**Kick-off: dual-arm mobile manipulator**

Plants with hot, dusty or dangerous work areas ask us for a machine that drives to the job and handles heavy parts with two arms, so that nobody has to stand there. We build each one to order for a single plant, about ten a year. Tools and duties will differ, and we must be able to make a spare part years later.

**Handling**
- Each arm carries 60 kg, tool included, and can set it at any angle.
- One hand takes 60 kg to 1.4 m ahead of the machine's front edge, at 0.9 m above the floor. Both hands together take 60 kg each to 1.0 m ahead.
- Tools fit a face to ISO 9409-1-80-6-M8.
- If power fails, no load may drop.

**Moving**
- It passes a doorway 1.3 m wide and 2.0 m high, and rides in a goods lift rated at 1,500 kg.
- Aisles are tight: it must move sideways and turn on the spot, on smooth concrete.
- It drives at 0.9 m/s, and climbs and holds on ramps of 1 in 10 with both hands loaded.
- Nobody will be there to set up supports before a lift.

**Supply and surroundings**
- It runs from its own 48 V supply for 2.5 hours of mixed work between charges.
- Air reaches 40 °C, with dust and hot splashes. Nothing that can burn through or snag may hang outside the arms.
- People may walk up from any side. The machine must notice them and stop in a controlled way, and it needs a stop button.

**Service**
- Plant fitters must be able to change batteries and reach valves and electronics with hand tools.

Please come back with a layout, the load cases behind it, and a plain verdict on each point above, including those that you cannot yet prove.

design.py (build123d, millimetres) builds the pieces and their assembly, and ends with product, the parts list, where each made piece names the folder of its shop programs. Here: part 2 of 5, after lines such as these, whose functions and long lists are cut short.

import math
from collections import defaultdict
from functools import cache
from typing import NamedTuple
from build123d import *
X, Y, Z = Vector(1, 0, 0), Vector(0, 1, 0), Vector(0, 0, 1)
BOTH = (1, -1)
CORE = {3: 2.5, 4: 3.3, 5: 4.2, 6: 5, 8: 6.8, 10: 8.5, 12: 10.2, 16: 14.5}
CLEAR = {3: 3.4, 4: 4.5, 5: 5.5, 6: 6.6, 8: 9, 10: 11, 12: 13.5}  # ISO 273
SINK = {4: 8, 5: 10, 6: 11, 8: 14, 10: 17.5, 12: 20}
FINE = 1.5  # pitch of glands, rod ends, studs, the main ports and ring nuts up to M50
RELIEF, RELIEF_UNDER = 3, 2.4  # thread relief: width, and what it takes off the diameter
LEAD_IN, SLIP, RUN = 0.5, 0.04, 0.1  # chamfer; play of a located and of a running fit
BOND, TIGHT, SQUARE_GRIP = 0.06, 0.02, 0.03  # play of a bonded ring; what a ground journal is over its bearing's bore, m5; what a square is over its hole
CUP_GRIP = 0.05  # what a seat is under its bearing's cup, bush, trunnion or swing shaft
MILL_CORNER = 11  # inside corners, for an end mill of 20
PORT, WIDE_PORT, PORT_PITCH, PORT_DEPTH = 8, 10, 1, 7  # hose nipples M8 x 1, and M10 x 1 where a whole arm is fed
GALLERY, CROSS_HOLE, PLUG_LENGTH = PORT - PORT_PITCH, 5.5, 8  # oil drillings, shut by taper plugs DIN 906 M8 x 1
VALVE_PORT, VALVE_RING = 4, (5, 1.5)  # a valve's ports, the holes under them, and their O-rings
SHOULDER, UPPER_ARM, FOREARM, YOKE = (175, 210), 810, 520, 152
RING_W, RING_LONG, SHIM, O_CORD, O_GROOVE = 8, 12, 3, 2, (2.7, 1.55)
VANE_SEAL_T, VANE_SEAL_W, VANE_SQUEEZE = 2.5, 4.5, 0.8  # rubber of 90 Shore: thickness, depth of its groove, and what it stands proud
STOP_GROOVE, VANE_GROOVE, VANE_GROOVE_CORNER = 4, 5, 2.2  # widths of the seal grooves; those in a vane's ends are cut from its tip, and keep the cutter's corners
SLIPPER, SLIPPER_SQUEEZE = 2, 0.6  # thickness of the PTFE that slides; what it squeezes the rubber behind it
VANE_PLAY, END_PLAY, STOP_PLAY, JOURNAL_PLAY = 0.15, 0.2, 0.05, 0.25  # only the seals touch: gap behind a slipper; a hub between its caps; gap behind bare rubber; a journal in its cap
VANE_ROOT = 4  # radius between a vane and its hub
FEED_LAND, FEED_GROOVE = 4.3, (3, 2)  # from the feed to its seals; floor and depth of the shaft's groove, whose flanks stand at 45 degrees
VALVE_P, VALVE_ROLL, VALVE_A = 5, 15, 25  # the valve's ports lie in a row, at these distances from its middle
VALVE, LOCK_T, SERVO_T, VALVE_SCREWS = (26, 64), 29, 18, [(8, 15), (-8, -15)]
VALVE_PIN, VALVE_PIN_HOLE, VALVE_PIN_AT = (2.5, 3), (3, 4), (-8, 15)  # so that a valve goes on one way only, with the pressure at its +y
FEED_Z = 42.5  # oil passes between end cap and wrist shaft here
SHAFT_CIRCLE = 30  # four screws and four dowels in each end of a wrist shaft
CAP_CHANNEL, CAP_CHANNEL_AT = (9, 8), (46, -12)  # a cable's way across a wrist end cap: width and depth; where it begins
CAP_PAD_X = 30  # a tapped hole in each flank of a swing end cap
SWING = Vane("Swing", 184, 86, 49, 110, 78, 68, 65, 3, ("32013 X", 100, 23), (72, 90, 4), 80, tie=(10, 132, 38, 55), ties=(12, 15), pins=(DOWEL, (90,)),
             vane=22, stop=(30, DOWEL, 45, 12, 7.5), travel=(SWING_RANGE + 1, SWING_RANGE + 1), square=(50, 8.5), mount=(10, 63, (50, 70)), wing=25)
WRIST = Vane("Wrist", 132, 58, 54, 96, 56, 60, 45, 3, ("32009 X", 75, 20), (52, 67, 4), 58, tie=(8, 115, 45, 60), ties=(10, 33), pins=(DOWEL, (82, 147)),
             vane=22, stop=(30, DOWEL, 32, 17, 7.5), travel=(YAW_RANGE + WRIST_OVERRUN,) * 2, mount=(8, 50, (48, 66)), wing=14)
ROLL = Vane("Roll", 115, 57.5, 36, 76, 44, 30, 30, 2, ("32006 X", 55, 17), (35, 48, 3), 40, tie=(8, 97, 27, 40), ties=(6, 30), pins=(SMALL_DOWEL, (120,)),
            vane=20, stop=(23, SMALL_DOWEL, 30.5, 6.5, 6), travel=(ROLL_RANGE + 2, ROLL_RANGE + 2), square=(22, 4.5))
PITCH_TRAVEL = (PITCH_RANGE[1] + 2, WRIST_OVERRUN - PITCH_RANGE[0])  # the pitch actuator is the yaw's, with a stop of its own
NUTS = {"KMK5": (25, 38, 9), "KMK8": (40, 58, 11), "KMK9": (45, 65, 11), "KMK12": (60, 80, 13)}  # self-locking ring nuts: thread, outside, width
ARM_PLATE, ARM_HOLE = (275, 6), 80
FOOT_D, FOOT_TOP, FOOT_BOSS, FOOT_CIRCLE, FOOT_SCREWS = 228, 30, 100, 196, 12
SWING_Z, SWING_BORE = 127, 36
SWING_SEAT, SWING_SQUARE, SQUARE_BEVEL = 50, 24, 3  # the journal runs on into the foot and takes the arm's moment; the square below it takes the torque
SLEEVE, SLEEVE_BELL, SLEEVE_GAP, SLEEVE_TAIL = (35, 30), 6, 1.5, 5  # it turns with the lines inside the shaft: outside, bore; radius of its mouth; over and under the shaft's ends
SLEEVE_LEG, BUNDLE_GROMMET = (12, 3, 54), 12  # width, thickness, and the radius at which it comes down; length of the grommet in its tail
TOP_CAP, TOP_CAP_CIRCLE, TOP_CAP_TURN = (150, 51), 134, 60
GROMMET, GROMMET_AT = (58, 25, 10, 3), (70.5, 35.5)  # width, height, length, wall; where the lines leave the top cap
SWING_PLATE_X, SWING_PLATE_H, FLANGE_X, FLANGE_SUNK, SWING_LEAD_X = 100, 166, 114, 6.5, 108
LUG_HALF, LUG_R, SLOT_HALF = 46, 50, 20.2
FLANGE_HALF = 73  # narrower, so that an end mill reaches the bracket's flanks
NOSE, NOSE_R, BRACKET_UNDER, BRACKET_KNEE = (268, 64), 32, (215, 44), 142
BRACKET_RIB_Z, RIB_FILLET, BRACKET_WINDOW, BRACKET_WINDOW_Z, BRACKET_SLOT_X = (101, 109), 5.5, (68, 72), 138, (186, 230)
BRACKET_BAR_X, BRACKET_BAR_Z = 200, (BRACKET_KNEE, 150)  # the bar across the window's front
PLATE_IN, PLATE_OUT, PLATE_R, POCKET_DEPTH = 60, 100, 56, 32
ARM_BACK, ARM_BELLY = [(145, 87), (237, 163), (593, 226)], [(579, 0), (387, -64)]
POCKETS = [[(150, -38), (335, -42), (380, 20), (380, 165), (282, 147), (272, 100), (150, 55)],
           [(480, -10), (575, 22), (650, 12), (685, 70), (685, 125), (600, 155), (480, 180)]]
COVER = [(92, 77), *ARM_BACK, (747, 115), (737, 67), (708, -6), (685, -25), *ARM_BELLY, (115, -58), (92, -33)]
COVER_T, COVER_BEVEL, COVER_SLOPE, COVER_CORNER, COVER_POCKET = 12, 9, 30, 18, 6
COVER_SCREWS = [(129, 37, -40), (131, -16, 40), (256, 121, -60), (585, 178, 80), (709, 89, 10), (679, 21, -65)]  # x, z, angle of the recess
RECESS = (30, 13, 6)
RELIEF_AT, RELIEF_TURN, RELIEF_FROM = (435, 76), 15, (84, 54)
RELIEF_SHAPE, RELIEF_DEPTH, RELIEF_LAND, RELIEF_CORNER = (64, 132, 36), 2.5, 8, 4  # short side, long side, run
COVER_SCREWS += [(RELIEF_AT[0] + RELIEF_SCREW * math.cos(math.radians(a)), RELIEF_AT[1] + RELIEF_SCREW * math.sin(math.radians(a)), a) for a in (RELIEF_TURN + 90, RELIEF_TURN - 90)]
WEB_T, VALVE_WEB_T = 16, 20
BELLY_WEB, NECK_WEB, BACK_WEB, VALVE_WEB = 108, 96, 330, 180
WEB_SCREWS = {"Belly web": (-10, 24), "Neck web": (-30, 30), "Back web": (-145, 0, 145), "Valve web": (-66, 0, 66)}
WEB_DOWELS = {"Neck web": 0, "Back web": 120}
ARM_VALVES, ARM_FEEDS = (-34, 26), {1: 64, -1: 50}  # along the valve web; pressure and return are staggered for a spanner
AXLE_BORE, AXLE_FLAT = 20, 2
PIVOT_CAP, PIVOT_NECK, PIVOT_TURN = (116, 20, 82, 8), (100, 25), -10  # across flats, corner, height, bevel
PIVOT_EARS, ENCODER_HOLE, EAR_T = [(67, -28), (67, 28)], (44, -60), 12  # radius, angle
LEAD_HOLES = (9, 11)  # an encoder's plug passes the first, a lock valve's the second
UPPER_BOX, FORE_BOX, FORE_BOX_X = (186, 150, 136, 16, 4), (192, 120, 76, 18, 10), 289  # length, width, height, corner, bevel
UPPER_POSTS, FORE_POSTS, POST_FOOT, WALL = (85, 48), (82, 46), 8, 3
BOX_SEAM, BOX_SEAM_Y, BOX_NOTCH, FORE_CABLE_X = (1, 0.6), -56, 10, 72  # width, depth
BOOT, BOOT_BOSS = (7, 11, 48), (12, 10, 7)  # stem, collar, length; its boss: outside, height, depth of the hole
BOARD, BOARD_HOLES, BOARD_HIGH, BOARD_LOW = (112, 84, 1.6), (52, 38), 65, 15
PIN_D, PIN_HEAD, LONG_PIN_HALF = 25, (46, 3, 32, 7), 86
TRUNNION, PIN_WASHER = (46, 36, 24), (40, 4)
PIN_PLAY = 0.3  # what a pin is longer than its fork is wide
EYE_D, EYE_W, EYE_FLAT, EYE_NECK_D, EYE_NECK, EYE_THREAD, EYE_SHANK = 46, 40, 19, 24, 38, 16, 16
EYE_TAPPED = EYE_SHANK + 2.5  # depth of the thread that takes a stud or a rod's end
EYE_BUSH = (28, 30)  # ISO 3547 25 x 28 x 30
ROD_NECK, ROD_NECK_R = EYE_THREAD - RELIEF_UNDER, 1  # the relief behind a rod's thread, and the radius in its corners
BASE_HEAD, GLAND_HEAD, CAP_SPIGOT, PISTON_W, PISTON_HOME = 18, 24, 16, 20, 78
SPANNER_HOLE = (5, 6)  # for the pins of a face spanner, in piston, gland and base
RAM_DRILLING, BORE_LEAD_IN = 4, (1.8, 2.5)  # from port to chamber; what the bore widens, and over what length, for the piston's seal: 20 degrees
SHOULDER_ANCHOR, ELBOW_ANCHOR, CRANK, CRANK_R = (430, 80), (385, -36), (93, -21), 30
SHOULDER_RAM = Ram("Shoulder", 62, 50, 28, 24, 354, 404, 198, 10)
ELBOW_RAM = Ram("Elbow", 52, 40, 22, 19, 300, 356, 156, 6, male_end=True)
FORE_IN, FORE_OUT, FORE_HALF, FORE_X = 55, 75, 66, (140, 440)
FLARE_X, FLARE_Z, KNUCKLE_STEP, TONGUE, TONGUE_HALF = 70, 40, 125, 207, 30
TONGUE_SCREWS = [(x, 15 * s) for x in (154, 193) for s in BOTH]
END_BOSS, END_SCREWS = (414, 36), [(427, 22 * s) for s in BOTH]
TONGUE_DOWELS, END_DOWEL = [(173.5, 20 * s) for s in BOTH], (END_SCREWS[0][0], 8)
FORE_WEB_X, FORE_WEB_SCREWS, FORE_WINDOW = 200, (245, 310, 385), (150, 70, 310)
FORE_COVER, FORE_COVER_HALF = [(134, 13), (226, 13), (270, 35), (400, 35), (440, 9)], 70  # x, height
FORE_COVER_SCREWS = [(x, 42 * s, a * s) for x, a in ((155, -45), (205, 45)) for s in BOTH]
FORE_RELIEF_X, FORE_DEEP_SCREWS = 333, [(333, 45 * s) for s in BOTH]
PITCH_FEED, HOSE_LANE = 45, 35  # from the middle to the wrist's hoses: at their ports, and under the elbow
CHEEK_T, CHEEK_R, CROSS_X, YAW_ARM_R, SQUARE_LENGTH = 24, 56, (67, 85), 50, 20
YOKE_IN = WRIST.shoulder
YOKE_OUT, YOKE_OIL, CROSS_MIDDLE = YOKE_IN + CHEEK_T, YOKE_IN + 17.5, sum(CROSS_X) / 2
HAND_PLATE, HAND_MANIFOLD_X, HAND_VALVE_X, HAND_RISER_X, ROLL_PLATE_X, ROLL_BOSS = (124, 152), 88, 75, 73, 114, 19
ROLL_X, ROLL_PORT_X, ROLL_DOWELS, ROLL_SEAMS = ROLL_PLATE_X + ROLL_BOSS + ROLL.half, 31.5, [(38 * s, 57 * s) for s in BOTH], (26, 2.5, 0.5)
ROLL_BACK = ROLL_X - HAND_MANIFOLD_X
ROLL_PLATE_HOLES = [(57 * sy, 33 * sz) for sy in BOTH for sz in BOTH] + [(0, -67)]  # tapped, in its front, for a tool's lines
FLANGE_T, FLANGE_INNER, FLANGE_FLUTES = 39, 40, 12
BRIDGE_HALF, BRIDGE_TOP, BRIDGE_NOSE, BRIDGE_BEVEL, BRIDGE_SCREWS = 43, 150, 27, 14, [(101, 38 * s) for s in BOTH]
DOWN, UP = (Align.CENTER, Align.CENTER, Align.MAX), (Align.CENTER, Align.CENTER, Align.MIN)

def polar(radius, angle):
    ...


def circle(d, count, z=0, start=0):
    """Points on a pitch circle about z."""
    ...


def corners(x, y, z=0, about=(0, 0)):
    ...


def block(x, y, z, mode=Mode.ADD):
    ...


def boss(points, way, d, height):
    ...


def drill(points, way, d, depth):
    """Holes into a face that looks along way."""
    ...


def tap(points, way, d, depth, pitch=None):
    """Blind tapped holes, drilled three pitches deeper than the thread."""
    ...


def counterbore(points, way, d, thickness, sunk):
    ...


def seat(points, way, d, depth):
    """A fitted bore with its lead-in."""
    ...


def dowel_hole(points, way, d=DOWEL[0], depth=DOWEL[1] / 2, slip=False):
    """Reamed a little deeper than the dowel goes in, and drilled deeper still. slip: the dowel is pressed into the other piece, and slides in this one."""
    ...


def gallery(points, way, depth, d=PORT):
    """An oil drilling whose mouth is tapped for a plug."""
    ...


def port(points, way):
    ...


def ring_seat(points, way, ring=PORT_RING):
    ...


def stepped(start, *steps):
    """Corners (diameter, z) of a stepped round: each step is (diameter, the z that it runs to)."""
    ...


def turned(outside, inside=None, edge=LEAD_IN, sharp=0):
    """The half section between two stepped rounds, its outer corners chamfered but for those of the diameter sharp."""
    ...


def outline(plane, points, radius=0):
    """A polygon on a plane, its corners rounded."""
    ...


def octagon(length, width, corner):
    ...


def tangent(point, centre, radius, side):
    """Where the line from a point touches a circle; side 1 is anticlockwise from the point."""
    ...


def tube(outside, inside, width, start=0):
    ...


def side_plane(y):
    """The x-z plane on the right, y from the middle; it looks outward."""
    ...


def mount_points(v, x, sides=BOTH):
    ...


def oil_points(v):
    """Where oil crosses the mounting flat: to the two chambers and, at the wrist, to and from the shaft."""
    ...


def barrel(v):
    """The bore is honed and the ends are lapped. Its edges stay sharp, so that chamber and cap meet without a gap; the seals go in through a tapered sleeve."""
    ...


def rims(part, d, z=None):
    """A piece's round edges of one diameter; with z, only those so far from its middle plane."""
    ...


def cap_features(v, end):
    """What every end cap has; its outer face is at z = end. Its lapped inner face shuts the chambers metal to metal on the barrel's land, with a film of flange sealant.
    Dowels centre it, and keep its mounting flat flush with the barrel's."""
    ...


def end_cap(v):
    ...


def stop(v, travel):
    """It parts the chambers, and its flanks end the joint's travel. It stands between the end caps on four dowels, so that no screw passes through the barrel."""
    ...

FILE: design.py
def strip_seal(v, outer, inner, half, corner=0):
    """The rubber in a seal groove: outer and inner are spans of x; corner rounds its tip."""
    with BuildPart() as seal:
        block(outer, (-VANE_SEAL_T / 2, VANE_SEAL_T / 2), (-half, half))
        if corner:
            fillet(seal.edges().filter_by(Axis.Y).group_by(Axis.X)[-1], corner)
        block(inner, (-VANE_SEAL_T, VANE_SEAL_T), [s * (v.half - VANE_SEAL_W) for s in BOTH], Mode.SUBTRACT)
    return seal.part


def vane_seal(v):
    """A U round three sides of the vane, which presses the slipper outward and never slides itself; its legs reach down to the hub."""
    under = SLIPPER - SLIPPER_SQUEEZE
    return strip_seal(v, (v.hub / 2, v.vane_tip - under), (0, v.vane_tip - VANE_SEAL_W), v.half - under, SLIPPER + SLIPPER_SQUEEZE)


def stop_seal(v):
    """A frame round all four sides of the stop: it lies still on barrel and caps, and presses a slipper onto the hub."""
    return strip_seal(v, (v.hub / 2 + SLIPPER - SLIPPER_SQUEEZE, v.bore / 2 + VANE_SQUEEZE), (v.hub / 2 + VANE_SEAL_W, v.bore / 2 - VANE_SEAL_W), v.half + VANE_SQUEEZE)


def vane_slipper(v):
    """A U of filled PTFE that fills the groove's width and slides on the bore and on both caps; its legs end at the shoulder seals."""
    with BuildPart() as slipper:
        block((v.hub / 2, v.vane_tip), [s * (VANE_GROOVE - RUN) / 2 for s in BOTH], (-v.half, v.half))
        with BuildSketch(Plane.XZ):
            RectangleRounded(2 * (v.vane_tip - SLIPPER), 2 * (v.half - SLIPPER), SLIPPER)
        extrude(amount=v.bore, both=True, mode=Mode.SUBTRACT)
    return slipper.part


def stop_slipper(v):
    """A bar of filled PTFE on which the hub slides."""
    with BuildPart() as slipper:
        block((v.hub / 2, v.hub / 2 + SLIPPER), [s * (STOP_GROOVE - RUN) / 2 for s in BOTH], (-v.half, v.half))
    return slipper.part


def shoulder_seal(v):
    """A ring of filled PTFE in a cap's closed groove. An O-ring presses it onto the unbroken side of the hub, so that no oil gets round the vane's ends."""
    return tube(v.hub - RUN, v.hub - 2 * O_GROOVE[0] + RUN, SLIPPER)


def square_sketch(v, plane, grip=0):
    with BuildSketch(plane) as sketch:
        RectangleRounded(v.square[0] + grip, v.square[0] + grip, v.square[1])
    return sketch.sketch


def nut_pitch(thread):
    return 2 if thread > 50 else FINE


def threaded_end(thread, nut_z, width):
    """Steps of a shaft's end for a ring nut that stands on nut_z."""
    return [(thread - RELIEF_UNDER, nut_z - 1), (thread, nut_z + width + 2)]


def shaft(v, upper, lower):
    """Shaft, hub and vane are one piece. upper, lower: where each journal ends, the length of the square beyond it (or 0),
    and its ring nut with the z that this stands on (or None). A square is a press fit."""
    with BuildPart() as part:
        with BuildSketch() as hub:
            Circle(v.bore / 2 - VANE_PLAY)
            Rectangle(v.bore, v.vane, align=(Align.MAX, Align.CENTER), mode=Mode.INTERSECT)
            Circle(v.hub / 2)
            fillet(hub.vertices().group_by(Axis.X)[1], VANE_ROOT)
        extrude(amount=v.inner_half, both=True)
        block((-v.bore, VANE_SEAL_W - v.vane_tip), (-VANE_GROOVE / 2, VANE_GROOVE / 2), (-v.half, v.half), Mode.SUBTRACT)
        with BuildSketch(Plane.YZ.offset(-v.hub / 2)):
            with Locations((0, v.half), (0, -v.half)):
                RectangleRounded(VANE_GROOVE, 2 * VANE_SEAL_W, VANE_GROOVE_CORNER)
        extrude(amount=-v.bore, mode=Mode.SUBTRACT)
        ends = []
        for end, square, nut, nut_z in (upper, lower):
            steps = [(v.ground, end), (v.square[0] - 2, end + square)] if square else [(v.ground, end - 1 - RELIEF if nut else end)]
            steps += threaded_end(NUTS[nut][0], nut_z, NUTS[nut][2]) if nut else []
            ends.append(stepped(0, *steps)[1:])
        revolve(turned([(d, -z) for d, z in ends[1][::-1]] + ends[0]), Axis.Z)
        fillet(rims(part, v.ground, v.inner_half), v.root)
        for (end, square, _, _), s in zip((upper, lower), BOTH):
            if square:
                extrude(square_sketch(v, Plane.XY.offset(s * end), SQUARE_GRIP), s * square)
    return part.part


def spacer(outside, inside, width):
    """Those behind a bearing are faced at assembly, until the hub lies midway between the caps and the pair runs without play."""
    with BuildPart() as ring:
        revolve(turned(stepped(0, (outside, width)), stepped(0, (inside + RUN, width))), Axis.Z)
    return ring.part


SWING_JOURNAL_END = SWING.shoulder + SWING_SEAT
SWING_NUT_Z = SWING_JOURNAL_END + SWING_SQUARE + RELIEF + 1
SWING_SHAFT_Z = (-SWING_NUT_Z - NUTS["KMK9"][2] - 2, SWING.shoulder + NUTS["KMK12"][2] + 2)
ROLL_SHAFT_END = ROLL.shoulder + SQUARE_LENGTH
TOOL_Z = ROLL.shoulder + FLANGE_T


def make_swing_barrel():
    return barrel(SWING)


def make_wrist_barrel():
    return barrel(WRIST)


def make_roll_barrel():
    return barrel(ROLL)


def make_swing_end_cap():
    with BuildPart() as cap:
        add(end_cap(SWING))
        tap(circle(TOP_CAP_CIRCLE, 3, SWING.end, TOP_CAP_TURN), Z, 4, 10)
        for s in BOTH:
            tap([(CAP_PAD_X, SWING.outside / 2 * s, SWING.half + SWING.cap / 2)], Y * s, 5, 10)
    return cap.part


def make_wrist_end_cap():
    v = WRIST
    with BuildPart() as cap:
        add(end_cap(v))
        drill([(v.flat, VALVE_P, FEED_Z)], X, CROSS_HOLE, v.flat - v.journal / 2 + 3)
        with BuildSketch(Plane.XY.offset(v.end)):
            with Locations((v.flat, CAP_CHANNEL_AT[1])):
                SlotCenterToCenter(2 * (v.flat - CAP_CHANNEL_AT[0]), CAP_CHANNEL[0])
        extrude(amount=-CAP_CHANNEL[1], mode=Mode.SUBTRACT)
    return cap.part


def make_roll_front_cap():
    with BuildPart() as cap:
        revolve(turned(stepped(ROLL.half, (ROLL.outside, ROLL.end))), Axis.Z)
        cap_features(ROLL, ROLL.end)
    return cap.part


def make_roll_plate():
    """The roll actuator's rear cap, which is also the hand's front plate; x is the hand's up."""
    width, height = HAND_PLATE
    front = ROLL.half + ROLL_BOSS
    with BuildPart() as plate:
        extrude(outline(Plane.XY.offset(front), octagon(height, width, 3)), ROLL_BACK - front)
        boss([(0, 0, ROLL.half)], Z, ROLL.outside, ROLL_BOSS)
        cap_features(ROLL, ROLL_BACK)
        drill([(ROLL_PORT_X, VALVE_ROLL * s, ROLL_BACK) for s in BOTH], Z, VALVE_PORT, ROLL_BACK)
        dowel_hole([(z, y, ROLL_BACK) for y, z in ROLL_DOWELS], Z, slip=True)
        with Locations(*corners(ROLL_SEAMS[0], width / 2, front)):  # two shallow lines on each side edge
            Box(ROLL_SEAMS[1], 2 * ROLL_SEAMS[2], ROLL_BACK - front, align=UP, mode=Mode.SUBTRACT)
        counterbore([(z, y, front) for _, y, z in mount_points(WRIST, 0)], -Z, 8, ROLL_BACK - front, 11)
        block((0, height / 2), (-3.5, 3.5), (ROLL_BACK - 8, ROLL_BACK), Mode.SUBTRACT)  # way for the encoder's lead
        tap([(height / 2, y, ROLL_X - x) for x, y in BRIDGE_SCREWS], X, 4, 10)
        tap([(z, y, front) for y, z in ROLL_PLATE_HOLES], -Z, 5, 10)
    return plate.part


def make_swing_stop():
    return stop(SWING, SWING.travel)


def make_wrist_stop():
    return stop(WRIST, WRIST.travel)


def make_pitch_stop():
    return stop(WRIST, PITCH_TRAVEL)


def make_roll_stop():
    return stop(ROLL, ROLL.travel)


def make_swing_vane_seal():
    return vane_seal(SWING)


def make_wrist_vane_seal():
    return vane_seal(WRIST)


def make_roll_vane_seal():
    return vane_seal(ROLL)


def make_swing_stop_seal():
    return stop_seal(SWING)


def make_wrist_stop_seal():
    return stop_seal(WRIST)


def make_roll_stop_seal():
    return stop_seal(ROLL)


def make_swing_vane_slipper():
    return vane_slipper(SWING)


def make_wrist_vane_slipper():
    return vane_slipper(WRIST)


def make_roll_vane_slipper():
    return vane_slipper(ROLL)


def make_swing_stop_slipper():
    return stop_slipper(SWING)


def make_wrist_stop_slipper():
    return stop_slipper(WRIST)


def make_roll_stop_slipper():
    return stop_slipper(ROLL)


def make_swing_shoulder_seal():
    return shoulder_seal(SWING)


def make_wrist_shoulder_seal():
    return shoulder_seal(WRIST)


def make_roll_shoulder_seal():
    return shoulder_seal(ROLL)


def make_swing_spacer():
    return spacer(SWING.ring, SWING.journal, RING_LONG)


def make_wrist_spacer():
    return spacer(WRIST.ring, WRIST.journal, RING_LONG)


def make_wrist_shim():
    return spacer(WRIST.ring, WRIST.journal, SHIM)


def make_roll_spacer():
    return spacer(ROLL.ring, ROLL.journal, RING_LONG)


def make_swing_shaft():
    v, (low, high), square_end = SWING, SWING_SHAFT_Z, -SWING_JOURNAL_END - SWING_SQUARE
    bevel = [(v.square[0] / 2 - LEAD_IN, square_end), (v.journal / 2, square_end), (v.journal / 2, square_end + SQUARE_BEVEL)]
    with BuildPart() as part:
        add(shaft(v, (v.shoulder, 0, "KMK12", v.shoulder), (SWING_JOURNAL_END, SWING_SQUARE, "KMK9", SWING_NUT_Z)))
        revolve(outline(Plane.XZ, bevel), Axis.Z, mode=Mode.SUBTRACT)  # it leads the square in
        seat([(0, 0, high)], Z, SWING_BORE, high - low)
        seat([(0, 0, low)], -Z, SWING_BORE, high - low)
    return part.part


def shaft_screws(z, about=(0, 0)):
    return [(about[0] + x, about[1] + y, z) for x, y, _ in circle(SHAFT_CIRCLE, 4, start=45)]


def shaft_dowels(z, about=(0, 0)):
    return [(about[0] + x, about[1] + y, z) for x, y, _ in circle(SHAFT_CIRCLE, 4)]


def make_wrist_shaft():
    """The yoke is screwed and dowelled to its two end faces, and the oil crosses in their middle."""
    v, end = WRIST, (WRIST.shoulder, 0, None, 0)
    width, depth = FEED_GROOVE
    with BuildPart() as part:
        add(shaft(v, end, end))
        with BuildSketch(Plane.XZ) as grooves:
            with Locations(*[(v.journal / 2 - depth, FEED_Z * s) for s in BOTH]):
                Polygon((0, width / 2), (0, -width / 2), (2 * depth, -width / 2 - 2 * depth), (2 * depth, width / 2 + 2 * depth), align=None)
            fillet(grooves.vertices().group_by(Axis.X)[0], v.root)
        revolve(axis=Axis.Z, mode=Mode.SUBTRACT)
        for s in BOTH:  # pressure at one end, return at the other
            drill([(0, 0, v.shoulder * s)], Z * s, CROSS_HOLE, v.shoulder - FEED_Z + 4)
            drill([(-v.journal / 2, 0, FEED_Z * s)], -X, CROSS_HOLE, v.journal / 2)
            tap(shaft_screws(v.shoulder * s), Z * s, 8, 19)
            dowel_hole(shaft_dowels(v.shoulder * s), Z * s)
    return part.part


def make_roll_shaft():
    with BuildPart() as part:
        add(shaft(ROLL, (ROLL.shoulder, SQUARE_LENGTH, None, 0), (ROLL.shoulder, 0, "KMK5", ROLL.shoulder)))
        tap([(0, 0, ROLL_SHAFT_END)], Z, 12, 20)
    return part.part


# ================================================================ swing and shoulder
def make_arm_plate():
    side, t = ARM_PLATE
    with BuildPart() as plate:
        with BuildSketch():
            RectangleRounded(side, side, 5)
            Circle(ARM_HOLE / 2, mode=Mode.SUBTRACT)
        extrude(amount=t)
        drill(circle(FOOT_CIRCLE, FOOT_SCREWS, t), Z, CLEAR[10], t)
    return plate.part


def make_swing_foot():
    low, under, top = SWING_Z - SWING_NUT_Z, ARM_PLATE[1], SWING_Z - SWING.shoulder
    with BuildPart() as foot:
        revolve(turned(stepped(low, (ARM_HOLE - 0.6, under), (FOOT_D, FOOT_TOP), (FOOT_BOSS, top))), Axis.Z)  # its pilot goes through the deck
        seat([(0, 0, top)], Z, SWING.ground - CUP_GRIP, SWING_SEAT + 1)  # the shaft's two ring nuts set its height, not this floor
        extrude(square_sketch(SWING, Plane.XY.offset(low)), top - low, mode=Mode.SUBTRACT)
        tap(circle(FOOT_CIRCLE, FOOT_SCREWS, under), -Z, 10, 16)
    return foot.part


SLEEVE_END = SWING_SHAFT_Z[0] - SLEEVE_TAIL


def make_hose_sleeve():
    """It hangs in the standing swing shaft from three legs, which the top cap's screws hold, and turns with the arm: the lines in it neither rub nor twist."""
    (outside, bore), (width, t, drop), end = SLEEVE, SLEEVE_LEG, SWING_SHAFT_Z[1]
    under, top, toe = end + SLEEVE_GAP, end + SLEEVE_BELL, TOP_CAP[0] / 2 - WALL - LEAD_IN
    leg = [(bore / 2 + SLEEVE_BELL + 1, under), (drop, under), (drop, SWING.end), (toe, SWING.end), (toe, SWING.end + t),
           (drop + 1.5 * t, SWING.end + t), (drop + 1.5 * t, top), (bore / 2 + SLEEVE_BELL + 1, top)]
    with BuildPart() as sleeve:
        revolve(turned(stepped(SLEEVE_END, (outside, under), (outside + 2 * SLEEVE_BELL, top)), stepped(SLEEVE_END, (bore, top)), sharp=bore), Axis.Z)
        fillet(sleeve.faces().sort_by(Axis.Z)[-1].inner_wires()[0].edges(), SLEEVE_BELL)
        for x, y, _ in circle(2, 3, start=TOP_CAP_TURN):
            extrude(outline(Plane((0, 0, 0), x_dir=(x, y, 0), z_dir=(y, -x, 0)), leg), width / 2, both=True)
        drill(circle(TOP_CAP_CIRCLE, 3, SWING.end, TOP_CAP_TURN), -Z, CLEAR[4], t)
    return sleeve.part


def make_top_cap():
    d, height = TOP_CAP
    with BuildPart() as cap:
        revolve(turned(stepped(0, (d, height)), edge=1), Axis.Z)
        drill([(0, 0, 0)], -Z, d - 2 * WALL, height - WALL)
        with BuildSketch(Plane.XY.offset(SLEEVE_LEG[1])):  # its lugs stand on the hose sleeve's feet
            with PolarLocations(d / 2 - 1, 3, TOP_CAP_TURN):
                Rectangle(14, 13, align=(Align.MAX, Align.CENTER))
        extrude(amount=height - SLEEVE_LEG[1] - 1)
        counterbore(circle(TOP_CAP_CIRCLE, 3, height, TOP_CAP_TURN), Z, 4, height, height - 8)
        with BuildSketch(Plane.YZ.offset(d / 4)):
            with Locations((0, GROMMET_AT[1])):
                RectangleRounded(GROMMET[0] - 1, GROMMET[1] - 1, 4)
        extrude(amount=d / 2, mode=Mode.SUBTRACT)
        drill([(*polar(d / 2, -110), height / 2 - 3)], Vector(*polar(1, -110)), 7, 2 * WALL)  # breather
    return cap.part


def valve_holes(plane, work_depth, feed_depth):
    """A valve's seat on a plane: its screws and its pin, pressure (at +y) and return to feed_depth, and the working ports to work_depth. The holes are no wider than the valve's own."""
    spots = lambda points: [plane.from_local_coords(p) for p in points]
    tap(spots(VALVE_SCREWS), plane.z_dir, 4, 9.5)
    drill(spots([VALVE_PIN_AT]), plane.z_dir, *VALVE_PIN_HOLE)
    for y, depth in ((VALVE_P, feed_depth), (VALVE_A, work_depth)):
        drill(spots([(0, y * s) for s in BOTH]), plane.z_dir, VALVE_PORT, depth)


SWING_VALVE = Plane((SWING_PLATE_X, 0, 0), x_dir=Z, z_dir=X)
SWING_FEEDS = [tuple(SWING_VALVE.from_local_coords((SWING_PLATE_H / 2, (VALVE_P + 2) * s, (SWING.flat - SWING_PLATE_X) / 2))) for s in BOTH]  # pressure, return


def make_swing_manifold():
    t = SWING_PLATE_X - SWING.flat
    with BuildPart() as plate:
        block((SWING.flat, SWING_PLATE_X), (-SWING.outside / 2, SWING.outside / 2), (-SWING.end, SWING_PLATE_H / 2))
        drill(mount_points(SWING, SWING_PLATE_X), X, CLEAR[10], t)
        valve_holes(SWING_VALVE, t, t / 2)
        drill(SWING_FEEDS, Z, PORT - PORT_PITCH, SWING_PLATE_H / 2 + 3)
        port(SWING_FEEDS, Z)
        ring_seat(oil_points(SWING), -X)
    return plate.part

def make_shoulder_bracket():
    half, top = FLANGE_HALF, SWING_Z + SWING.end
    knee = (SHOULDER[0] + LUG_R, BRACKET_KNEE)
    with BuildPart() as bracket:
        with BuildSketch(Plane.XZ) as side:
            Polygon((SWING_PLATE_X, BRACKET_UNDER[1]), BRACKET_UNDER, tangent(BRACKET_UNDER, NOSE, NOSE_R, 1), NOSE, tangent(knee, NOSE, NOSE_R, -1),
                    knee, (knee[0], top), (SWING_PLATE_X, top), align=None)
            with Locations(NOSE):
                Circle(NOSE_R)
            with Locations(SHOULDER):
                Circle(LUG_R)
            hollows = (BRACKET_UNDER, knee, (SHOULDER[0] - LUG_R, top))
            fillet([v for v in side.vertices() if any(math.dist((v.X, v.Y), p) < 0.1 for p in hollows)], MILL_CORNER)
        extrude(amount=LUG_HALF, both=True)
        block((SWING_PLATE_X, FLANGE_X), (-half, half), (BRACKET_UNDER[1], top))
        (low, high), radius = BRACKET_RIB_Z, RIB_FILLET
        root = FLANGE_X + radius
        rib = [(FLANGE_X, half), (root, half), (knee[0] + 15, LUG_HALF)]
        extrude(outline(Plane.XY.offset(low), [(x, -y) for x, y in rib] + rib[::-1]), high - low)
        with BuildSketch(Plane.XZ):
            with Locations((FLANGE_X, (low + high) / 2)):
                Rectangle(radius, high - low + 2 * radius, align=(Align.MIN, Align.CENTER))
            with Locations((root, low - radius), (root, high + radius)):
                Circle(radius, mode=Mode.SUBTRACT)
        extrude(amount=half, both=True)
        with BuildSketch(Plane.YZ.offset(SWING_PLATE_X)):  # room for the swing valve
            with Locations((0, BRACKET_WINDOW_Z)):
                RectangleRounded(*BRACKET_WINDOW, MILL_CORNER)
        extrude(amount=BRACKET_BAR_X - SWING_PLATE_X, mode=Mode.SUBTRACT)
        with BuildSketch(Plane.YZ.offset(BRACKET_BAR_X)):  # it goes on under and over the bar
            for bar, s in zip(BRACKET_BAR_Z, (-1, 1)):
                rim = BRACKET_WINDOW_Z + s * BRACKET_WINDOW[1] / 2
                with Locations((0, (bar + rim) / 2)):
                    RectangleRounded(BRACKET_WINDOW[0], abs(rim - bar), MILL_CORNER)
        extrude(amount=NOSE[0], mode=Mode.SUBTRACT)
        for x, z in zip(BRACKET_SLOT_X, ((BRACKET_BAR_Z[1], top + LUG_R), (0, BRACKET_BAR_Z[0]))):  # the rod swings here
            block((x, NOSE[0] + NOSE_R), (-SLOT_HALF, SLOT_HALF), z, Mode.SUBTRACT)
        for s in BOTH:
            seat([(SHOULDER[0], LUG_HALF * s, SHOULDER[1])], Y * s, WRIST.journal, LUG_HALF)
            seat([(NOSE[0], LUG_HALF * s, NOSE[1])], Y * s, PIN_D if s > 0 else TRUNNION[1], LUG_HALF)
        counterbore([(x, y, z + SWING_Z) for x, y, z in mount_points(SWING, FLANGE_X)], X, 10, FLANGE_X - SWING_PLATE_X, FLANGE_SUNK)
        drill([(SHOULDER[0], 0, top + LUG_R)], Z, 8, LUG_R - 10)
        drill([(SWING_LEAD_X, 0, top)], Z, LEAD_HOLES[1], top - BRACKET_WINDOW_Z)  # the valves' leads
    return bracket.part


AXLE_NUT_Y = PLATE_OUT - RING_W + RING_LONG
PIVOT_SEAT_Y = PLATE_OUT - RING_W - WRIST.bearing[2]


def make_axle():
    thread, _, width = NUTS["KMK8"]
    end = stepped(0, (WRIST.journal - SLIP, AXLE_NUT_Y - 1), *threaded_end(thread, AXLE_NUT_Y + RELIEF, width - RELIEF))[1:]  # the relief lies under the nut, so that the journal carries the shim
    with BuildPart() as axle:
        revolve(turned([(d, -z) for d, z in end[::-1]] + end, stepped(-end[-1][1], (AXLE_BORE, end[-1][1]))), Axis.Z)
        block((WRIST.journal / 2 - AXLE_FLAT, WRIST.journal), (-WRIST.journal, WRIST.journal), (-7, 7), Mode.SUBTRACT)
    return axle.part


def make_axle_spacer():
    """The dust seal runs on it; its neck bears on the cone, inside the cage. The pair is faced to a length measured at assembly, to set the two bearings without play."""
    length, (neck, _, room) = PIVOT_SEAT_Y - LUG_HALF, WRIST.abutment
    with BuildPart() as ring:
        revolve(turned(stepped(0, (WRIST.ring, length - room - 1), (neck, length)), stepped(0, (WRIST.journal + RUN, length))), Axis.Z)
    return ring.part


def make_pivot_cap():
    """Its x points between the two ears."""
    flats, corner, height, bevel = PIVOT_CAP
    neck_d, neck = PIVOT_NECK
    level = lambda z: Plane((0, 0, z), x_dir=(1, 1, 0), z_dir=Z)
    shape = lambda z, inset: outline(level(z), octagon(flats - 2 * inset, flats - 2 * inset, corner - inset * (2 - math.sqrt(2))))
    with BuildPart() as cap:
        loft([shape(neck, 0), shape(height - bevel, 0), shape(height, bevel)], ruled=True)
        boss([(0, 0, 0)], Z, neck_d, neck)
        with BuildSketch():
            for radius, angle in PIVOT_EARS:
                with Locations(polar(radius - 10, angle)):
                    SlotCenterToCenter(20, 12, rotation=angle)
        extrude(amount=EAR_T)
        boss([(*polar(flats / 2 - 1, -45), neck + 14)], Vector(*polar(1, -45)), 11, 11)  # cable outlet, blanked
        loft([shape(neck + WALL, WALL), shape(height - bevel - 1, WALL), shape(height - WALL, bevel + 1)], ruled=True, mode=Mode.SUBTRACT)
        drill([(0, 0, 0)], -Z, neck_d - 2 * WALL, neck + WALL)
        drill([(*polar(*ear), EAR_T) for ear in PIVOT_EARS], Z, CLEAR[4], EAR_T)
    return cap.part


# ================================================================ upper arm
ELBOW = (UPPER_ARM, 0)
PIVOTS = {(0, 0): PIVOT_TURN, ELBOW: PIVOT_TURN + 180}  # and the way that each cap's ears point
ARM_OUTLINE = [tangent(ARM_BACK[0], (0, 0), PLATE_R, 1), *ARM_BACK, tangent(ARM_BACK[-1], ELBOW, PLATE_R, -1),
               tangent(ARM_BELLY[0], ELBOW, PLATE_R, 1), *ARM_BELLY, tangent(ARM_BELLY[-1], (0, 0), PLATE_R, -1)]


def along_edge(k, distance):
    """The place of a web: on the outline's k-th edge, this far from its start, with z outward."""
    a, b = (Vector(p[0], 0, p[1]) for p in ARM_OUTLINE[k:k + 2])
    way = (b - a).normalized()
    return Plane(a + way * distance, x_dir=way, z_dir=way.cross(Y)).location


WEBS = {"Neck web": along_edge(1, 60), "Back web": along_edge(2, 180), "Valve web": along_edge(3, 116), "Belly web": along_edge(7, 51)}


def web_points(name, y):
    return [(x, y, -WEB_T / 2) for x in WEB_SCREWS[name]]


def web_dowels(y):
    return [(WEBS[name] * Pos(x, y, -WEB_T / 2)).position for name, x in WEB_DOWELS.items()]


def arm_points(points, y):
    return [(p[0], y, p[1]) for p in points]


def round_pivots(spots):
    return [(x + polar(r, turn + a)[0], z + polar(r, turn + a)[1]) for (x, z), turn in PIVOTS.items() for r, a in spots]


@cache
def make_right_arm_plate():
    t, out = PLATE_OUT - PLATE_IN, -PLATE_OUT
    with BuildPart() as plate:
        with BuildSketch(side_plane(PLATE_IN)) as side:
            Polygon(*ARM_OUTLINE[::-1], align=None)
            fillet([v for v in side.vertices() if (round(v.X), round(v.Y)) in ARM_BACK + ARM_BELLY], COVER_CORNER)
            with Locations(*PIVOTS):
                Circle(PLATE_R)
        extrude(amount=t)
        for pocket in POCKETS:
            extrude(outline(side_plane(PLATE_OUT), pocket, 12), POCKET_DEPTH, dir=Y, mode=Mode.SUBTRACT)
        drill(arm_points(PIVOTS, out), -Y, WRIST.abutment[1], t)
        seat(arm_points(PIVOTS, out), -Y, WRIST.bearing[1] - CUP_GRIP, PLATE_OUT - PIVOT_SEAT_Y)
        seat(arm_points(PIVOTS, -PLATE_IN), Y, WRIST.bearing[1], RING_W)  # for the seal that keeps the bearing's grease in
        anchors = (SHOULDER_ANCHOR, ELBOW_ANCHOR)
        seat(arm_points(anchors, -PLATE_IN), Y, TRUNNION[1], t)
        drill(arm_points(anchors, out), -Y, PIN_HEAD[0] + 1, PLATE_OUT - LONG_PIN_HALF)
        counterbore([(place * Pos(*p)).position for name, place in WEBS.items() for p in web_points(name, out)], -Y, 6, t, 12)
        dowel_hole(web_dowels(-PLATE_IN), Y)
        tap(arm_points(COVER_SCREWS, out), -Y, 5, 12)
        tap(arm_points(round_pivots(PIVOT_EARS), out), -Y, 4, 10)
        drill(arm_points(round_pivots([ENCODER_HOLE]), out), -Y, LEAD_HOLES[0], t)
    return plate.part


def make_left_arm_plate():
    with BuildPart() as plate:
        mirror(make_right_arm_plate(), Plane.XZ)
    return plate.part


def relief_places():
    """The four hollows of the cross on a cover: each one's deep edge, with x pointing out of the cross."""
    return [Pos(*RELIEF_AT) * Rot(0, 0, RELIEF_TURN + 90 * k) * Pos(RELIEF_FROM[k % 2], 0) for k in range(4)]


def sloped_hollow(short, long, run, depth, land):
    """A trapezium sunk below z = 0 whose floor runs out toward +x."""
    with BuildPart() as hollow:
        extrude(outline(Plane.XY, [(0, -short / 2), (run * 1.5, -long * 0.75 + short / 4), (run * 1.5, long * 0.75 - short / 4), (0, short / 2)], RELIEF_CORNER), -depth)
        extrude(outline(Plane.XZ, [(0, 0), (0, -depth), (land, -depth), (run, 0)]), long, both=True, mode=Mode.INTERSECT)
    return hollow.part


@cache
def make_right_arm_cover():
    face = side_plane(PLATE_OUT + COVER_T)
    with BuildPart() as cover:
        edge = outline(side_plane(PLATE_OUT), COVER[::-1], COVER_CORNER)
        extrude(edge, COVER_T - COVER_BEVEL)
        extrude(cover.faces().sort_by(Axis.Y)[0], COVER_BEVEL, taper=90 - COVER_SLOPE)
        for pocket in POCKETS:
            extrude(outline(side_plane(PLATE_OUT), pocket, 12), COVER_POCKET, dir=-Y, mode=Mode.SUBTRACT)
        hollow = sloped_hollow(*RELIEF_SHAPE, RELIEF_DEPTH, RELIEF_LAND)
        add([face.location * place * hollow for place in relief_places()], mode=Mode.SUBTRACT)
        with BuildSketch(face):
            for x, z, angle in COVER_SCREWS:
                with Locations((x, z)):
                    SlotOverall(*RECESS[:2], rotation=angle)
        extrude(amount=-RECESS[2], mode=Mode.SUBTRACT)
        drill(arm_points(COVER_SCREWS, -PLATE_OUT), Y, CLEAR[5], COVER_T)
    return cover.part


def make_left_arm_cover():
    with BuildPart() as cover:
        mirror(make_right_arm_cover(), Plane.XZ)
    return cover.part


def web(name, length, thickness=WEB_T):
    """A cross plate between the arm's side plates; its outer face is z = 0."""
    with BuildPart() as part:
        Box(length, 2 * PLATE_IN, thickness, align=DOWN)
        for s in BOTH:
            tap(web_points(name, PLATE_IN * s), Y * s, 6, 14)
            if name in WEB_DOWELS:
                dowel_hole([(WEB_DOWELS[name], PLATE_IN * s, -WEB_T / 2)], Y * s)
    return part.part


def make_neck_web():
    return web("Neck web", NECK_WEB)


def make_back_web():
    return web("Back web", BACK_WEB)


def make_belly_web():
    end = BELLY_WEB / 2
    with BuildPart() as part:
        add(web("Belly web", BELLY_WEB))
        for x, left in (((end - 10, end), 3), ((end - 24, end - 10), 8), ((-end, 32 - end), 3)):  # room for the two cylinders
            block(x, (-PLATE_IN, PLATE_IN), (-WEB_T, -left), Mode.SUBTRACT)
    return part.part


ARM_VALVE_PLANES = [Plane.XY.shift_origin((x, 0, 0)) for x in ARM_VALVES]
ARM_FEED_PORTS = [(-ARM_FEEDS[s], (VALVE_P + 2) * s, -VALVE_WEB_T) for s in BOTH]
ARM_ONWARD_PORTS = [(ARM_FEEDS[s], VALVE_P * s, -VALVE_WEB_T) for s in BOTH]
ARM_WORK_PORTS = [(x, VALVE_A * s, -VALVE_WEB_T) for x in ARM_VALVES for s in BOTH]
ARM_PLUGS = {s: [(s * VALVE_WEB / 2, VALVE_P * k, -8) for k in BOTH] for s in BOTH}


def box_holes(posts, x=0):
    """In the web under a box: for its screws, and for the board's standoffs."""
    tap(corners(*posts, 0, (x, 0)), Z, 4, 9.5)
    tap(corners(*BOARD_HOLES, 0, (x, 0)), Z, 3, 7)


def make_valve_web():
    with BuildPart() as part:
        add(web("Valve web", VALVE_WEB, VALVE_WEB_T))
        drill(ARM_PLUGS[1], X, GALLERY, VALVE_WEB)
        for s in BOTH:
            drill(ARM_PLUGS[s], X * s, PORT, PLUG_LENGTH + 2)
        for plane in ARM_VALVE_PLANES:
            valve_holes(plane, VALVE_WEB_T, 8)
        for d, ports in ((WIDE_PORT, ARM_FEED_PORTS), (PORT, ARM_ONWARD_PORTS + ARM_WORK_PORTS)):
            drill(ports, -Z, d, PORT_DEPTH)
            drill(ports, -Z, d - PORT_PITCH, VALVE_WEB_T - 8)
        box_holes(UPPER_POSTS)
        drill([(x, 45 * s, 0) for x in (-28, 28) for s in BOTH], Z, 17, VALVE_WEB_T)
    return part.part


def box(length, width, height, corner, bevel, posts):
    """A hood with bevelled corners, open below. Its screws go in from outside, down four hollow posts, so that it comes off a wired board."""
    shape = lambda z, inset: outline(Plane.XY.offset(z), octagon(length - 2 * inset, width - 2 * inset, corner - inset * (2 - math.sqrt(2))))
    outside = [shape(0, 0), shape(height - bevel, 0), shape(height, bevel)]
    with BuildPart() as hood:
        loft(outside, ruled=True)
        loft([shape(0, WALL), shape(height - bevel - WALL, WALL), shape(height - WALL, bevel + WALL)], ruled=True, mode=Mode.SUBTRACT)
        boss(corners(*posts), Z, 13, height)
        loft(outside, ruled=True, mode=Mode.INTERSECT)
        counterbore(corners(*posts, height), Z, 4, height, height - POST_FOOT)
    return hood.part


BOOT_AT = Plane((2 - UPPER_BOX[0] / 2, 20 - UPPER_BOX[1] / 2, 22), z_dir=(*polar(1, 190), 0.3))


def make_upper_box():
    d, height, depth = BOOT_BOSS
    end, top = UPPER_BOX[0] / 2, UPPER_BOX[2]
    with BuildPart() as hood:
        add(box(*UPPER_BOX, UPPER_POSTS))
        seam = [BOX_SEAM_Y + s * BOX_SEAM[0] / 2 for s in BOTH]
        block((-end, end), seam, (top - BOX_SEAM[1], top), Mode.SUBTRACT)
        for s in BOTH:
            block((s * (end - BOX_SEAM[1]), s * end), seam, (0, top), Mode.SUBTRACT)
            block((s * UPPER_POSTS[0], s * end), [UPPER_POSTS[1] + k * SINK[4] / 2 for k in BOTH], (top - BOX_NOTCH, top), Mode.SUBTRACT)
        boss([BOOT_AT.origin], BOOT_AT.z_dir, d, height)  # spare cable outlet
        drill([BOOT_AT.offset(height).origin], BOOT_AT.z_dir, BOOT[0] - 0.6, depth)
    return hood.part


# ================================================================ cylinders and their pins
def make_trunnion():
    """It is pressed into its plate, and carries the pin right up to the eye."""
    d, spigot_d, spigot = TRUNNION
    length = PLATE_IN - SLOT_HALF
    with BuildPart() as bush:
        revolve(turned(stepped(-spigot, (spigot_d + CUP_GRIP, 0), (d, length)), stepped(-spigot, (PIN_D, length))), Axis.Z)
    return bush.part


def pin(grip):
    """Its screw draws the washer onto its end, and leaves the fork free."""
    head_d, head, crown_d, crown = PIN_HEAD
    end = -grip - PIN_PLAY
    with BuildPart() as part:
        revolve(turned(stepped(end, (PIN_D - SLIP, 0), (head_d, head), (crown_d, crown))), Axis.Z)
        tap([(0, 0, end)], -Z, 8, 18)
    return part.part


def make_anchor_pin():
    """Hardened to 42 HRC, it yields at 1,150 MPa; the shoulder's is bent with 540 when its port relief opens."""
    return pin(2 * LONG_PIN_HALF)


def make_nose_pin():
    return pin(LONG_PIN_HALF + LUG_HALF)


def make_crank_pin():
    return pin(2 * LUG_HALF)


def make_pin_washer():
    return spacer(PIN_WASHER[0], CLEAR[8] - RUN, PIN_WASHER[1])


def make_rod_eye():
    """Its pin lies along y; the neck points along z."""
    with BuildPart() as eye:
        with BuildSketch(Plane.XZ):
            Circle(EYE_D / 2)
            left, right = ((s * (EYE_NECK_D / 2 + 3), EYE_FLAT) for s in (-1, 1))
            Polygon(tangent(right, (0, 0), EYE_D / 2, -1), right, left, tangent(left, (0, 0), EYE_D / 2, 1), align=None)
            with Locations((0, EYE_FLAT)):
                Rectangle(EYE_D, EYE_D, align=(Align.CENTER, Align.MIN), mode=Mode.SUBTRACT)
        extrude(amount=EYE_W / 2, both=True)
        boss([(0, 0, EYE_FLAT)], Z, EYE_NECK_D, EYE_NECK - EYE_FLAT)
        seat([(0, -EYE_W / 2, 0)], -Y, EYE_BUSH[0], EYE_W)
        drill([(0, 0, EYE_NECK)], Z, CORE[EYE_THREAD], EYE_SHANK + 5)  # flat-bottomed, so that it ends short of the bush
        drill([(0, 0, EYE_NECK)], Z, EYE_THREAD, EYE_TAPPED)
    return eye.part


def ram_tube(r):
    """Its threads clear the piston's seal, which enters the honed bore by a long taper."""
    start, end = r.tube
    mouth = [(r.thread + 1, RELIEF), (r.thread, CAP_SPIGOT + 1), (r.thread + 0.4, CAP_SPIGOT + 1 + RELIEF)]
    inside = stepped(0, *mouth) + [(r.bore + BORE_LEAD_IN[0], mouth[-1][1]), (r.bore, mouth[-1][1] + BORE_LEAD_IN[1])]
    with BuildPart() as part:
        revolve(turned(stepped(start, (r.outside, end)), [(d, start + z) for d, z in inside] + [(d, end - z) for d, z in inside[::-1]], 0.3), Axis.Z)
    return part.part


def oil_radius(r):
    return r.rod / 2 + 5


def base_port(r):
    return r.outside / 2, 0, EYE_NECK + BASE_HEAD / 2


def gland_port(r):
    return r.outside / 2, 0, r.front - GLAND_HEAD + 7


def ram_port(r, point, face_z, way):
    """A port on a flat, and the drilling from it to the chamber. Tube, gland, base and eye are first tightened on trial and marked, and the ports are cut at the marks:
    so they face the same way, square to the eye's pin, and no seal's seat is faced to suit."""
    block((point[0], r.outside), (-r.outside, r.outside), (point[2] - 7, point[2] + 7), Mode.SUBTRACT)
    drill([point], X, PORT - PORT_PITCH, point[0] - oil_radius(r))
    drill([point], X, PORT, PORT_DEPTH - 0.5)
    drill([(oil_radius(r), 0, face_z)], way, RAM_DRILLING, abs(face_z - point[2]))


def spanner_holes(r, z, way):
    """In the outer face of a gland or base, between the wiper and the rim."""
    drill(circle((r.outside + r.rod) / 2 + 4, 4, z, 45), way, *SPANNER_HOLE)


def ram_base(r):
    """Its boss is the piston's stop."""
    start = r.tube[0]
    with BuildPart() as part:
        revolve(turned(stepped(EYE_NECK, (r.outside + 2, start), (r.thread - RELIEF_UNDER, start + RELIEF), (r.thread, start + CAP_SPIGOT), (r.boss, PISTON_HOME))), Axis.Z)
        tap([(0, 0, EYE_NECK)], -Z, EYE_THREAD, EYE_TAPPED)
        ram_port(r, base_port(r), start + CAP_SPIGOT, Z)
        spanner_holes(r, EYE_NECK, -Z)
    return part.part


def ram_gland(r):
    """Its nose stops the piston before the rod can meet anything."""
    end, bore, nose = r.tube[1], r.rod + RUN, PISTON_HOME + PISTON_W + r.stroke
    with BuildPart() as part:
        revolve(turned(stepped(nose, (r.boss, end - CAP_SPIGOT), (r.thread, end - RELIEF), (r.thread - RELIEF_UNDER, end), (r.outside + 2, r.front)),
                       stepped(nose, (bore, r.front - 11), (r.rod + 6, r.front - 7), (bore, r.front - 4), (r.rod + 6, r.front)), 0.3), Axis.Z)
        ram_port(r, gland_port(r), end - CAP_SPIGOT, -Z)
        spanner_holes(r, r.front, Z)
    return part.part


def ram_piston(r):
    middle = PISTON_W / 2
    with BuildPart() as part:
        revolve(turned(stepped(0, (r.bore - RUN, middle - 2), (r.bore - 8, middle + 2), (r.bore - RUN, PISTON_W)), stepped(0, (EYE_THREAD, PISTON_W)), 0.3), Axis.Z)
        drill(circle((r.bore + EYE_THREAD) / 2 - 2, 2), -Z, *SPANNER_HOLE)
    return part.part


def rod_flats(r):
    """They stay outside the wiper when the rod is right in."""
    flat = r.shut - EYE_NECK - r.front - 2
    for s in BOTH:
        block((r.flats / 2 * s, r.rod * s), (-r.rod, r.rod), (r.rod_length - flat, r.rod_length), Mode.SUBTRACT)


def rod_end(r, shoulder, way, length):
    """Corners (diameter, z) of a male end, from the shoulder over the relief to the tip."""
    outward = [(r.rod, 0), (ROD_NECK, 0), (ROD_NECK, RELIEF - RELIEF_UNDER / 2), (EYE_THREAD, RELIEF), (EYE_THREAD, length)]
    return [(d, shoulder + way * z) for d, z in outward]


def make_shoulder_tube():
    return ram_tube(SHOULDER_RAM)


def make_elbow_tube():
    return ram_tube(ELBOW_RAM)


def make_shoulder_base():
    return ram_base(SHOULDER_RAM)


def make_elbow_base():
    return ram_base(ELBOW_RAM)


def make_shoulder_gland():
    return ram_gland(SHOULDER_RAM)


def make_elbow_gland():
    return ram_gland(ELBOW_RAM)


def make_shoulder_piston():
    return ram_piston(SHOULDER_RAM)


def make_elbow_piston():
    return ram_piston(ELBOW_RAM)


def make_shoulder_rod():
    r = SHOULDER_RAM
    with BuildPart() as part:
        revolve(turned(rod_end(r, PISTON_W, -1, PISTON_W)[::-1] + [(r.rod, r.rod_length)]), Axis.Z)  # its thread
        fillet(rims(part, ROD_NECK), ROD_NECK_R)
        tap([(0, 0, r.rod_length)], Z, EYE_THREAD, EYE_TAPPED)
        rod_flats(r)
    return part.part


def make_elbow_rod():
    """Solid under its flats, from quenched and tempered bar. Its male M16 x 1.5 is the thread that ISO 6020-2 gives a rod of 22."""
    r = ELBOW_RAM
    with BuildPart() as part:
        revolve(turned(rod_end(r, PISTON_W, -1, PISTON_W)[::-1] + rod_end(r, r.rod_length, 1, EYE_SHANK)), Axis.Z)  # both threads
        fillet(rims(part, ROD_NECK), ROD_NECK_R)
        rod_flats(r)
    return part.part


# ================================================================ forearm
def make_knuckle():
    peak, root = (FLARE_X, FORE_HALF), (KNUCKLE_STEP, -TONGUE_HALF)
    lean = math.atan2(CRANK[1], CRANK[0]) - math.acos((LUG_R - CRANK_R) / math.hypot(*CRANK))  # of the radii to the line that touches both hubs
    under = [polar(r, math.degrees(lean)) for r in (LUG_R, CRANK_R)]
    with BuildPart() as knuckle:
        with BuildSketch(Plane.XZ) as side:
            Polygon((0, 0), under[0], (CRANK[0] + under[1][0], CRANK[1] + under[1][1]), CRANK, (CRANK[0], -TONGUE_HALF), root, (KNUCKLE_STEP, FORE_HALF), peak, tangent(peak, (0, 0), LUG_R, 1), align=None)
            Circle(LUG_R)
            with Locations(CRANK):
                Circle(CRANK_R)
            with Locations((KNUCKLE_STEP, 0)):
                Rectangle(TONGUE - KNUCKLE_STEP, 2 * TONGUE_HALF, align=(Align.MIN, Align.CENTER))
            fillet([v for v in side.vertices() if abs(v.Y + TONGUE_HALF) < 0.01 and CRANK[0] < v.X < KNUCKLE_STEP], MILL_CORNER)
        extrude(amount=LUG_HALF, both=True)
        with BuildSketch(Plane.XY.offset(FLARE_Z)) as flare:
            edge = [(FLARE_X, LUG_HALF), (FLARE_X + 4, LUG_HALF), (FORE_X[0], FORE_OUT)]
            Polygon(*[(x, -y) for x, y in edge], *edge[::-1], align=None)
            fillet(flare.vertices().group_by(Axis.X)[1], MILL_CORNER)
        extrude(amount=FORE_HALF - FLARE_Z)
        with BuildSketch(Plane.XZ) as step:
            Polygon((KNUCKLE_STEP, -TONGUE_HALF), (FORE_X[0], -TONGUE_HALF), (FORE_X[0], FORE_HALF), (KNUCKLE_STEP - 15, FORE_HALF), (KNUCKLE_STEP - 15, FLARE_Z), (KNUCKLE_STEP, FLARE_Z), align=None)
            fillet([v for v in step.vertices() if math.dist((v.X, v.Y), (KNUCKLE_STEP, FLARE_Z)) < 0.1], MILL_CORNER)
        extrude(amount=FORE_IN, both=True)
        block((FORE_X[0], TONGUE), (-FORE_IN, FORE_IN), (-TONGUE_HALF, TONGUE_HALF))
        with BuildSketch(Plane.XY.offset(6)):  # the rod swings here
            with Locations((KNUCKLE_STEP + 10, 0)):
                RectangleRounded(2 * KNUCKLE_STEP, 2 * SLOT_HALF, 9, align=(Align.MAX, Align.CENTER))
        extrude(amount=-FORE_HALF, mode=Mode.SUBTRACT)
        for s in BOTH:
            seat([(0, LUG_HALF * s, 0)], Y * s, WRIST.journal, LUG_HALF)
            seat([(CRANK[0], LUG_HALF * s, CRANK[1])], Y * s, PIN_D, LUG_HALF)
            tap(arm_points(TONGUE_SCREWS, FORE_IN * s), Y * s, 10, 23)
            dowel_hole(arm_points(TONGUE_DOWELS, FORE_IN * s), Y * s)
        drill([(0, 0, FORE_HALF)], Z, 8, FORE_HALF - 10)
    return knuckle.part


FORE_WEB_POINTS = [(x, (FORE_HALF - WEB_T / 2) * s) for x in FORE_WEB_SCREWS for s in BOTH]


def make_forearm_plate():
    t = FORE_OUT - FORE_IN
    with BuildPart() as plate:
        block(FORE_X, (-FORE_OUT, -FORE_IN), (-FORE_HALF, FORE_HALF))
        with BuildSketch(side_plane(FORE_IN)):
            with Locations((FORE_WINDOW[2], 0)):
                RectangleRounded(*FORE_WINDOW[:2], 12)
        extrude(amount=t, mode=Mode.SUBTRACT)
        counterbore(arm_points(TONGUE_SCREWS + END_SCREWS, -FORE_OUT), -Y, 10, t, 10)
        drill(arm_points(FORE_WEB_POINTS, -FORE_OUT), -Y, CLEAR[6], t)
        dowel_hole(arm_points([*TONGUE_DOWELS, END_DOWEL], -FORE_IN), Y)
        tap(arm_points(FORE_COVER_SCREWS + FORE_DEEP_SCREWS, -FORE_OUT), -Y, 5, 12)
    return plate.part


def make_forearm_web():
    with BuildPart() as part:
        block((FORE_WEB_X, FORE_X[1]), (-FORE_IN, FORE_IN), (-WEB_T, 0))
        for s in BOTH:
            tap([(x, FORE_IN * s, -WEB_T / 2) for x in FORE_WEB_SCREWS], Y * s, 6, 12)
        box_holes(FORE_POSTS, FORE_BOX_X)
        drill([(FORE_BOX_X + FORE_CABLE_X * s, 0, 0) for s in BOTH], Z, 22, WEB_T)
    return part.part


def make_forearm_box():
    return box(*FORE_BOX, FORE_POSTS)


def make_forearm_cover():
    """Drawn flat: z is its height off the side plate, y runs up the forearm's side."""
    (start, low), _, (ramp, high), _, (end, _) = FORE_COVER
    inner = [(start + WALL, 0), (end - WALL, 0), *[(x + dx, h - WALL) for (x, h), dx in zip(FORE_COVER[::-1], (-WALL, -1, 1, 1, WALL))]]
    with BuildPart() as cover:
        extrude(outline(Plane.XZ, [(start, 0), (end, 0), *FORE_COVER[::-1]]), FORE_COVER_HALF, both=True)
        extrude(outline(Plane.XZ, inner), FORE_COVER_HALF - WALL, both=True, mode=Mode.SUBTRACT)
        for depth, grow, mode in ((low, WALL + 1, Mode.ADD), (RECESS[2] + 1, 0, Mode.SUBTRACT)):
            with BuildSketch(Plane.XY.offset(low)):
                for x, y, angle in FORE_COVER_SCREWS:
                    with Locations((x, y)):
                        SlotOverall(RECESS[0] + grow, RECESS[1] + grow, rotation=angle)
            extrude(amount=-depth, mode=mode)
        for depth, radius, mode in ((high, 15, Mode.ADD), (high - 6, 11, Mode.SUBTRACT)):
            with BuildSketch(Plane.XY.offset(high)):
                for x, y in FORE_DEEP_SCREWS:
                    with Locations((x, y)):
                        RegularPolygon(radius, 3, rotation=-90 if y > 0 else 90)
            extrude(amount=-depth, mode=mode)
        drill([(p[0], p[1], 0) for p in FORE_COVER_SCREWS + FORE_DEEP_SCREWS], -Z, CLEAR[5], low)
        hollow = sloped_hollow(26, 54, 14, 1.5, 4)
        add([Pos(FORE_RELIEF_X, 0, high) * Rot(0, 0, 90 * k) * Pos((32, 20)[k % 2], 0) * hollow for k in range(4)], mode=Mode.SUBTRACT)
        with BuildSketch(Plane.XY.offset(high)):  # vents in the ramp
            for s in BOTH:
                with Locations(((FORE_COVER[1][0] + ramp) / 2, 30 * s)), GridLocations(8, 0, 3, 1):
                    SlotOverall(28, 3, rotation=90 + 12 * s)
        extrude(amount=low - WALL - high, mode=Mode.SUBTRACT)
        block((end - 2 * WALL, end), [s * CAP_CHANNEL[0] / 2 - CAP_CHANNEL_AT[1] for s in BOTH], (0, CAP_CHANNEL[0]), Mode.SUBTRACT)  # the wrist's cables come in here
    return cover.part


PITCH_FRAME = Plane((FOREARM, 0, 0), x_dir=-X, z_dir=Y).location
PITCH_FRONT, PITCH_BACK = FOREARM - FORE_X[1], FOREARM - END_BOSS[0]
PITCH_VALVE = Plane((PITCH_BACK, 0, 0), x_dir=-Z, z_dir=X)
PITCH_OIL_X = (WRIST.flat + PITCH_FRONT) / 2
PITCH_PORTS = [(PITCH_BACK, VALVE_P * s, PITCH_FEED * s) for s in BOTH]  # pressure, return

def make_pitch_manifold():
    """The forearm's end plate, drawn in the pitch actuator's frame."""
    v = WRIST
    with BuildPart() as plate:
        block((v.flat, PITCH_FRONT), (-FORE_HALF, FORE_HALF), (-v.end + 4, v.end - 4))
        block((PITCH_FRONT, PITCH_BACK), (-END_BOSS[1], END_BOSS[1]), (-FORE_IN, FORE_IN))
        counterbore(mount_points(v, PITCH_FRONT), X, 8, PITCH_FRONT - v.flat, 8.5)
        valve_holes(PITCH_VALVE, PITCH_BACK - PITCH_OIL_X, PITCH_BACK - PITCH_OIL_X)
        drill(oil_points(v)[:2], -X, CROSS_HOLE, PITCH_FRONT - v.flat)
        drill(PITCH_PORTS, X, PORT - PORT_PITCH, PITCH_BACK - PITCH_OIL_X)
        port(PITCH_PORTS, X)
        ring_seat(oil_points(v), -X)
        for s in BOTH:
            gallery([(PITCH_OIL_X, VALVE_P * s, (v.end - 4) * s)], Z * s, v.end - 3)
            drill([(v.flat, VALVE_P * s, FEED_Z * s)], -X, CROSS_HOLE, PITCH_OIL_X - v.flat)
            tap([(FOREARM - x, y, FORE_IN * s) for x, y in END_SCREWS], Z * s, 10, 23)
            dowel_hole([(FOREARM - END_DOWEL[0], -END_DOWEL[1] * s, FORE_IN * s)], Z * s)
            with BuildSketch(Plane.YZ.offset(v.flat)):  # the end cap's channel runs on
                with Locations((CAP_CHANNEL_AT[1] * s, v.end * s)):
                    RectangleRounded(CAP_CHANNEL[0] + 6, 2 * CAP_CHANNEL[1], 5.5)
            extrude(amount=PITCH_FRONT - v.flat, mode=Mode.SUBTRACT)
    return plate.part


# ================================================================ wrist and hand
def shaft_end_holes(plane):
    """Where a cheek or yaw arm lies on a wrist shaft; the plane is that face, and looks at the shaft."""
    spots = lambda points: [plane.from_local_coords(p) for p in points]
    drill(spots(shaft_screws(0)), plane.z_dir, CLEAR[8], CHEEK_T)
    dowel_hole(spots(shaft_dowels(0)), plane.z_dir, slip=True)
    drill([plane.origin], plane.z_dir, CROSS_HOLE, YOKE_OIL - YOKE_IN)
    ring_seat([plane.origin], plane.z_dir)
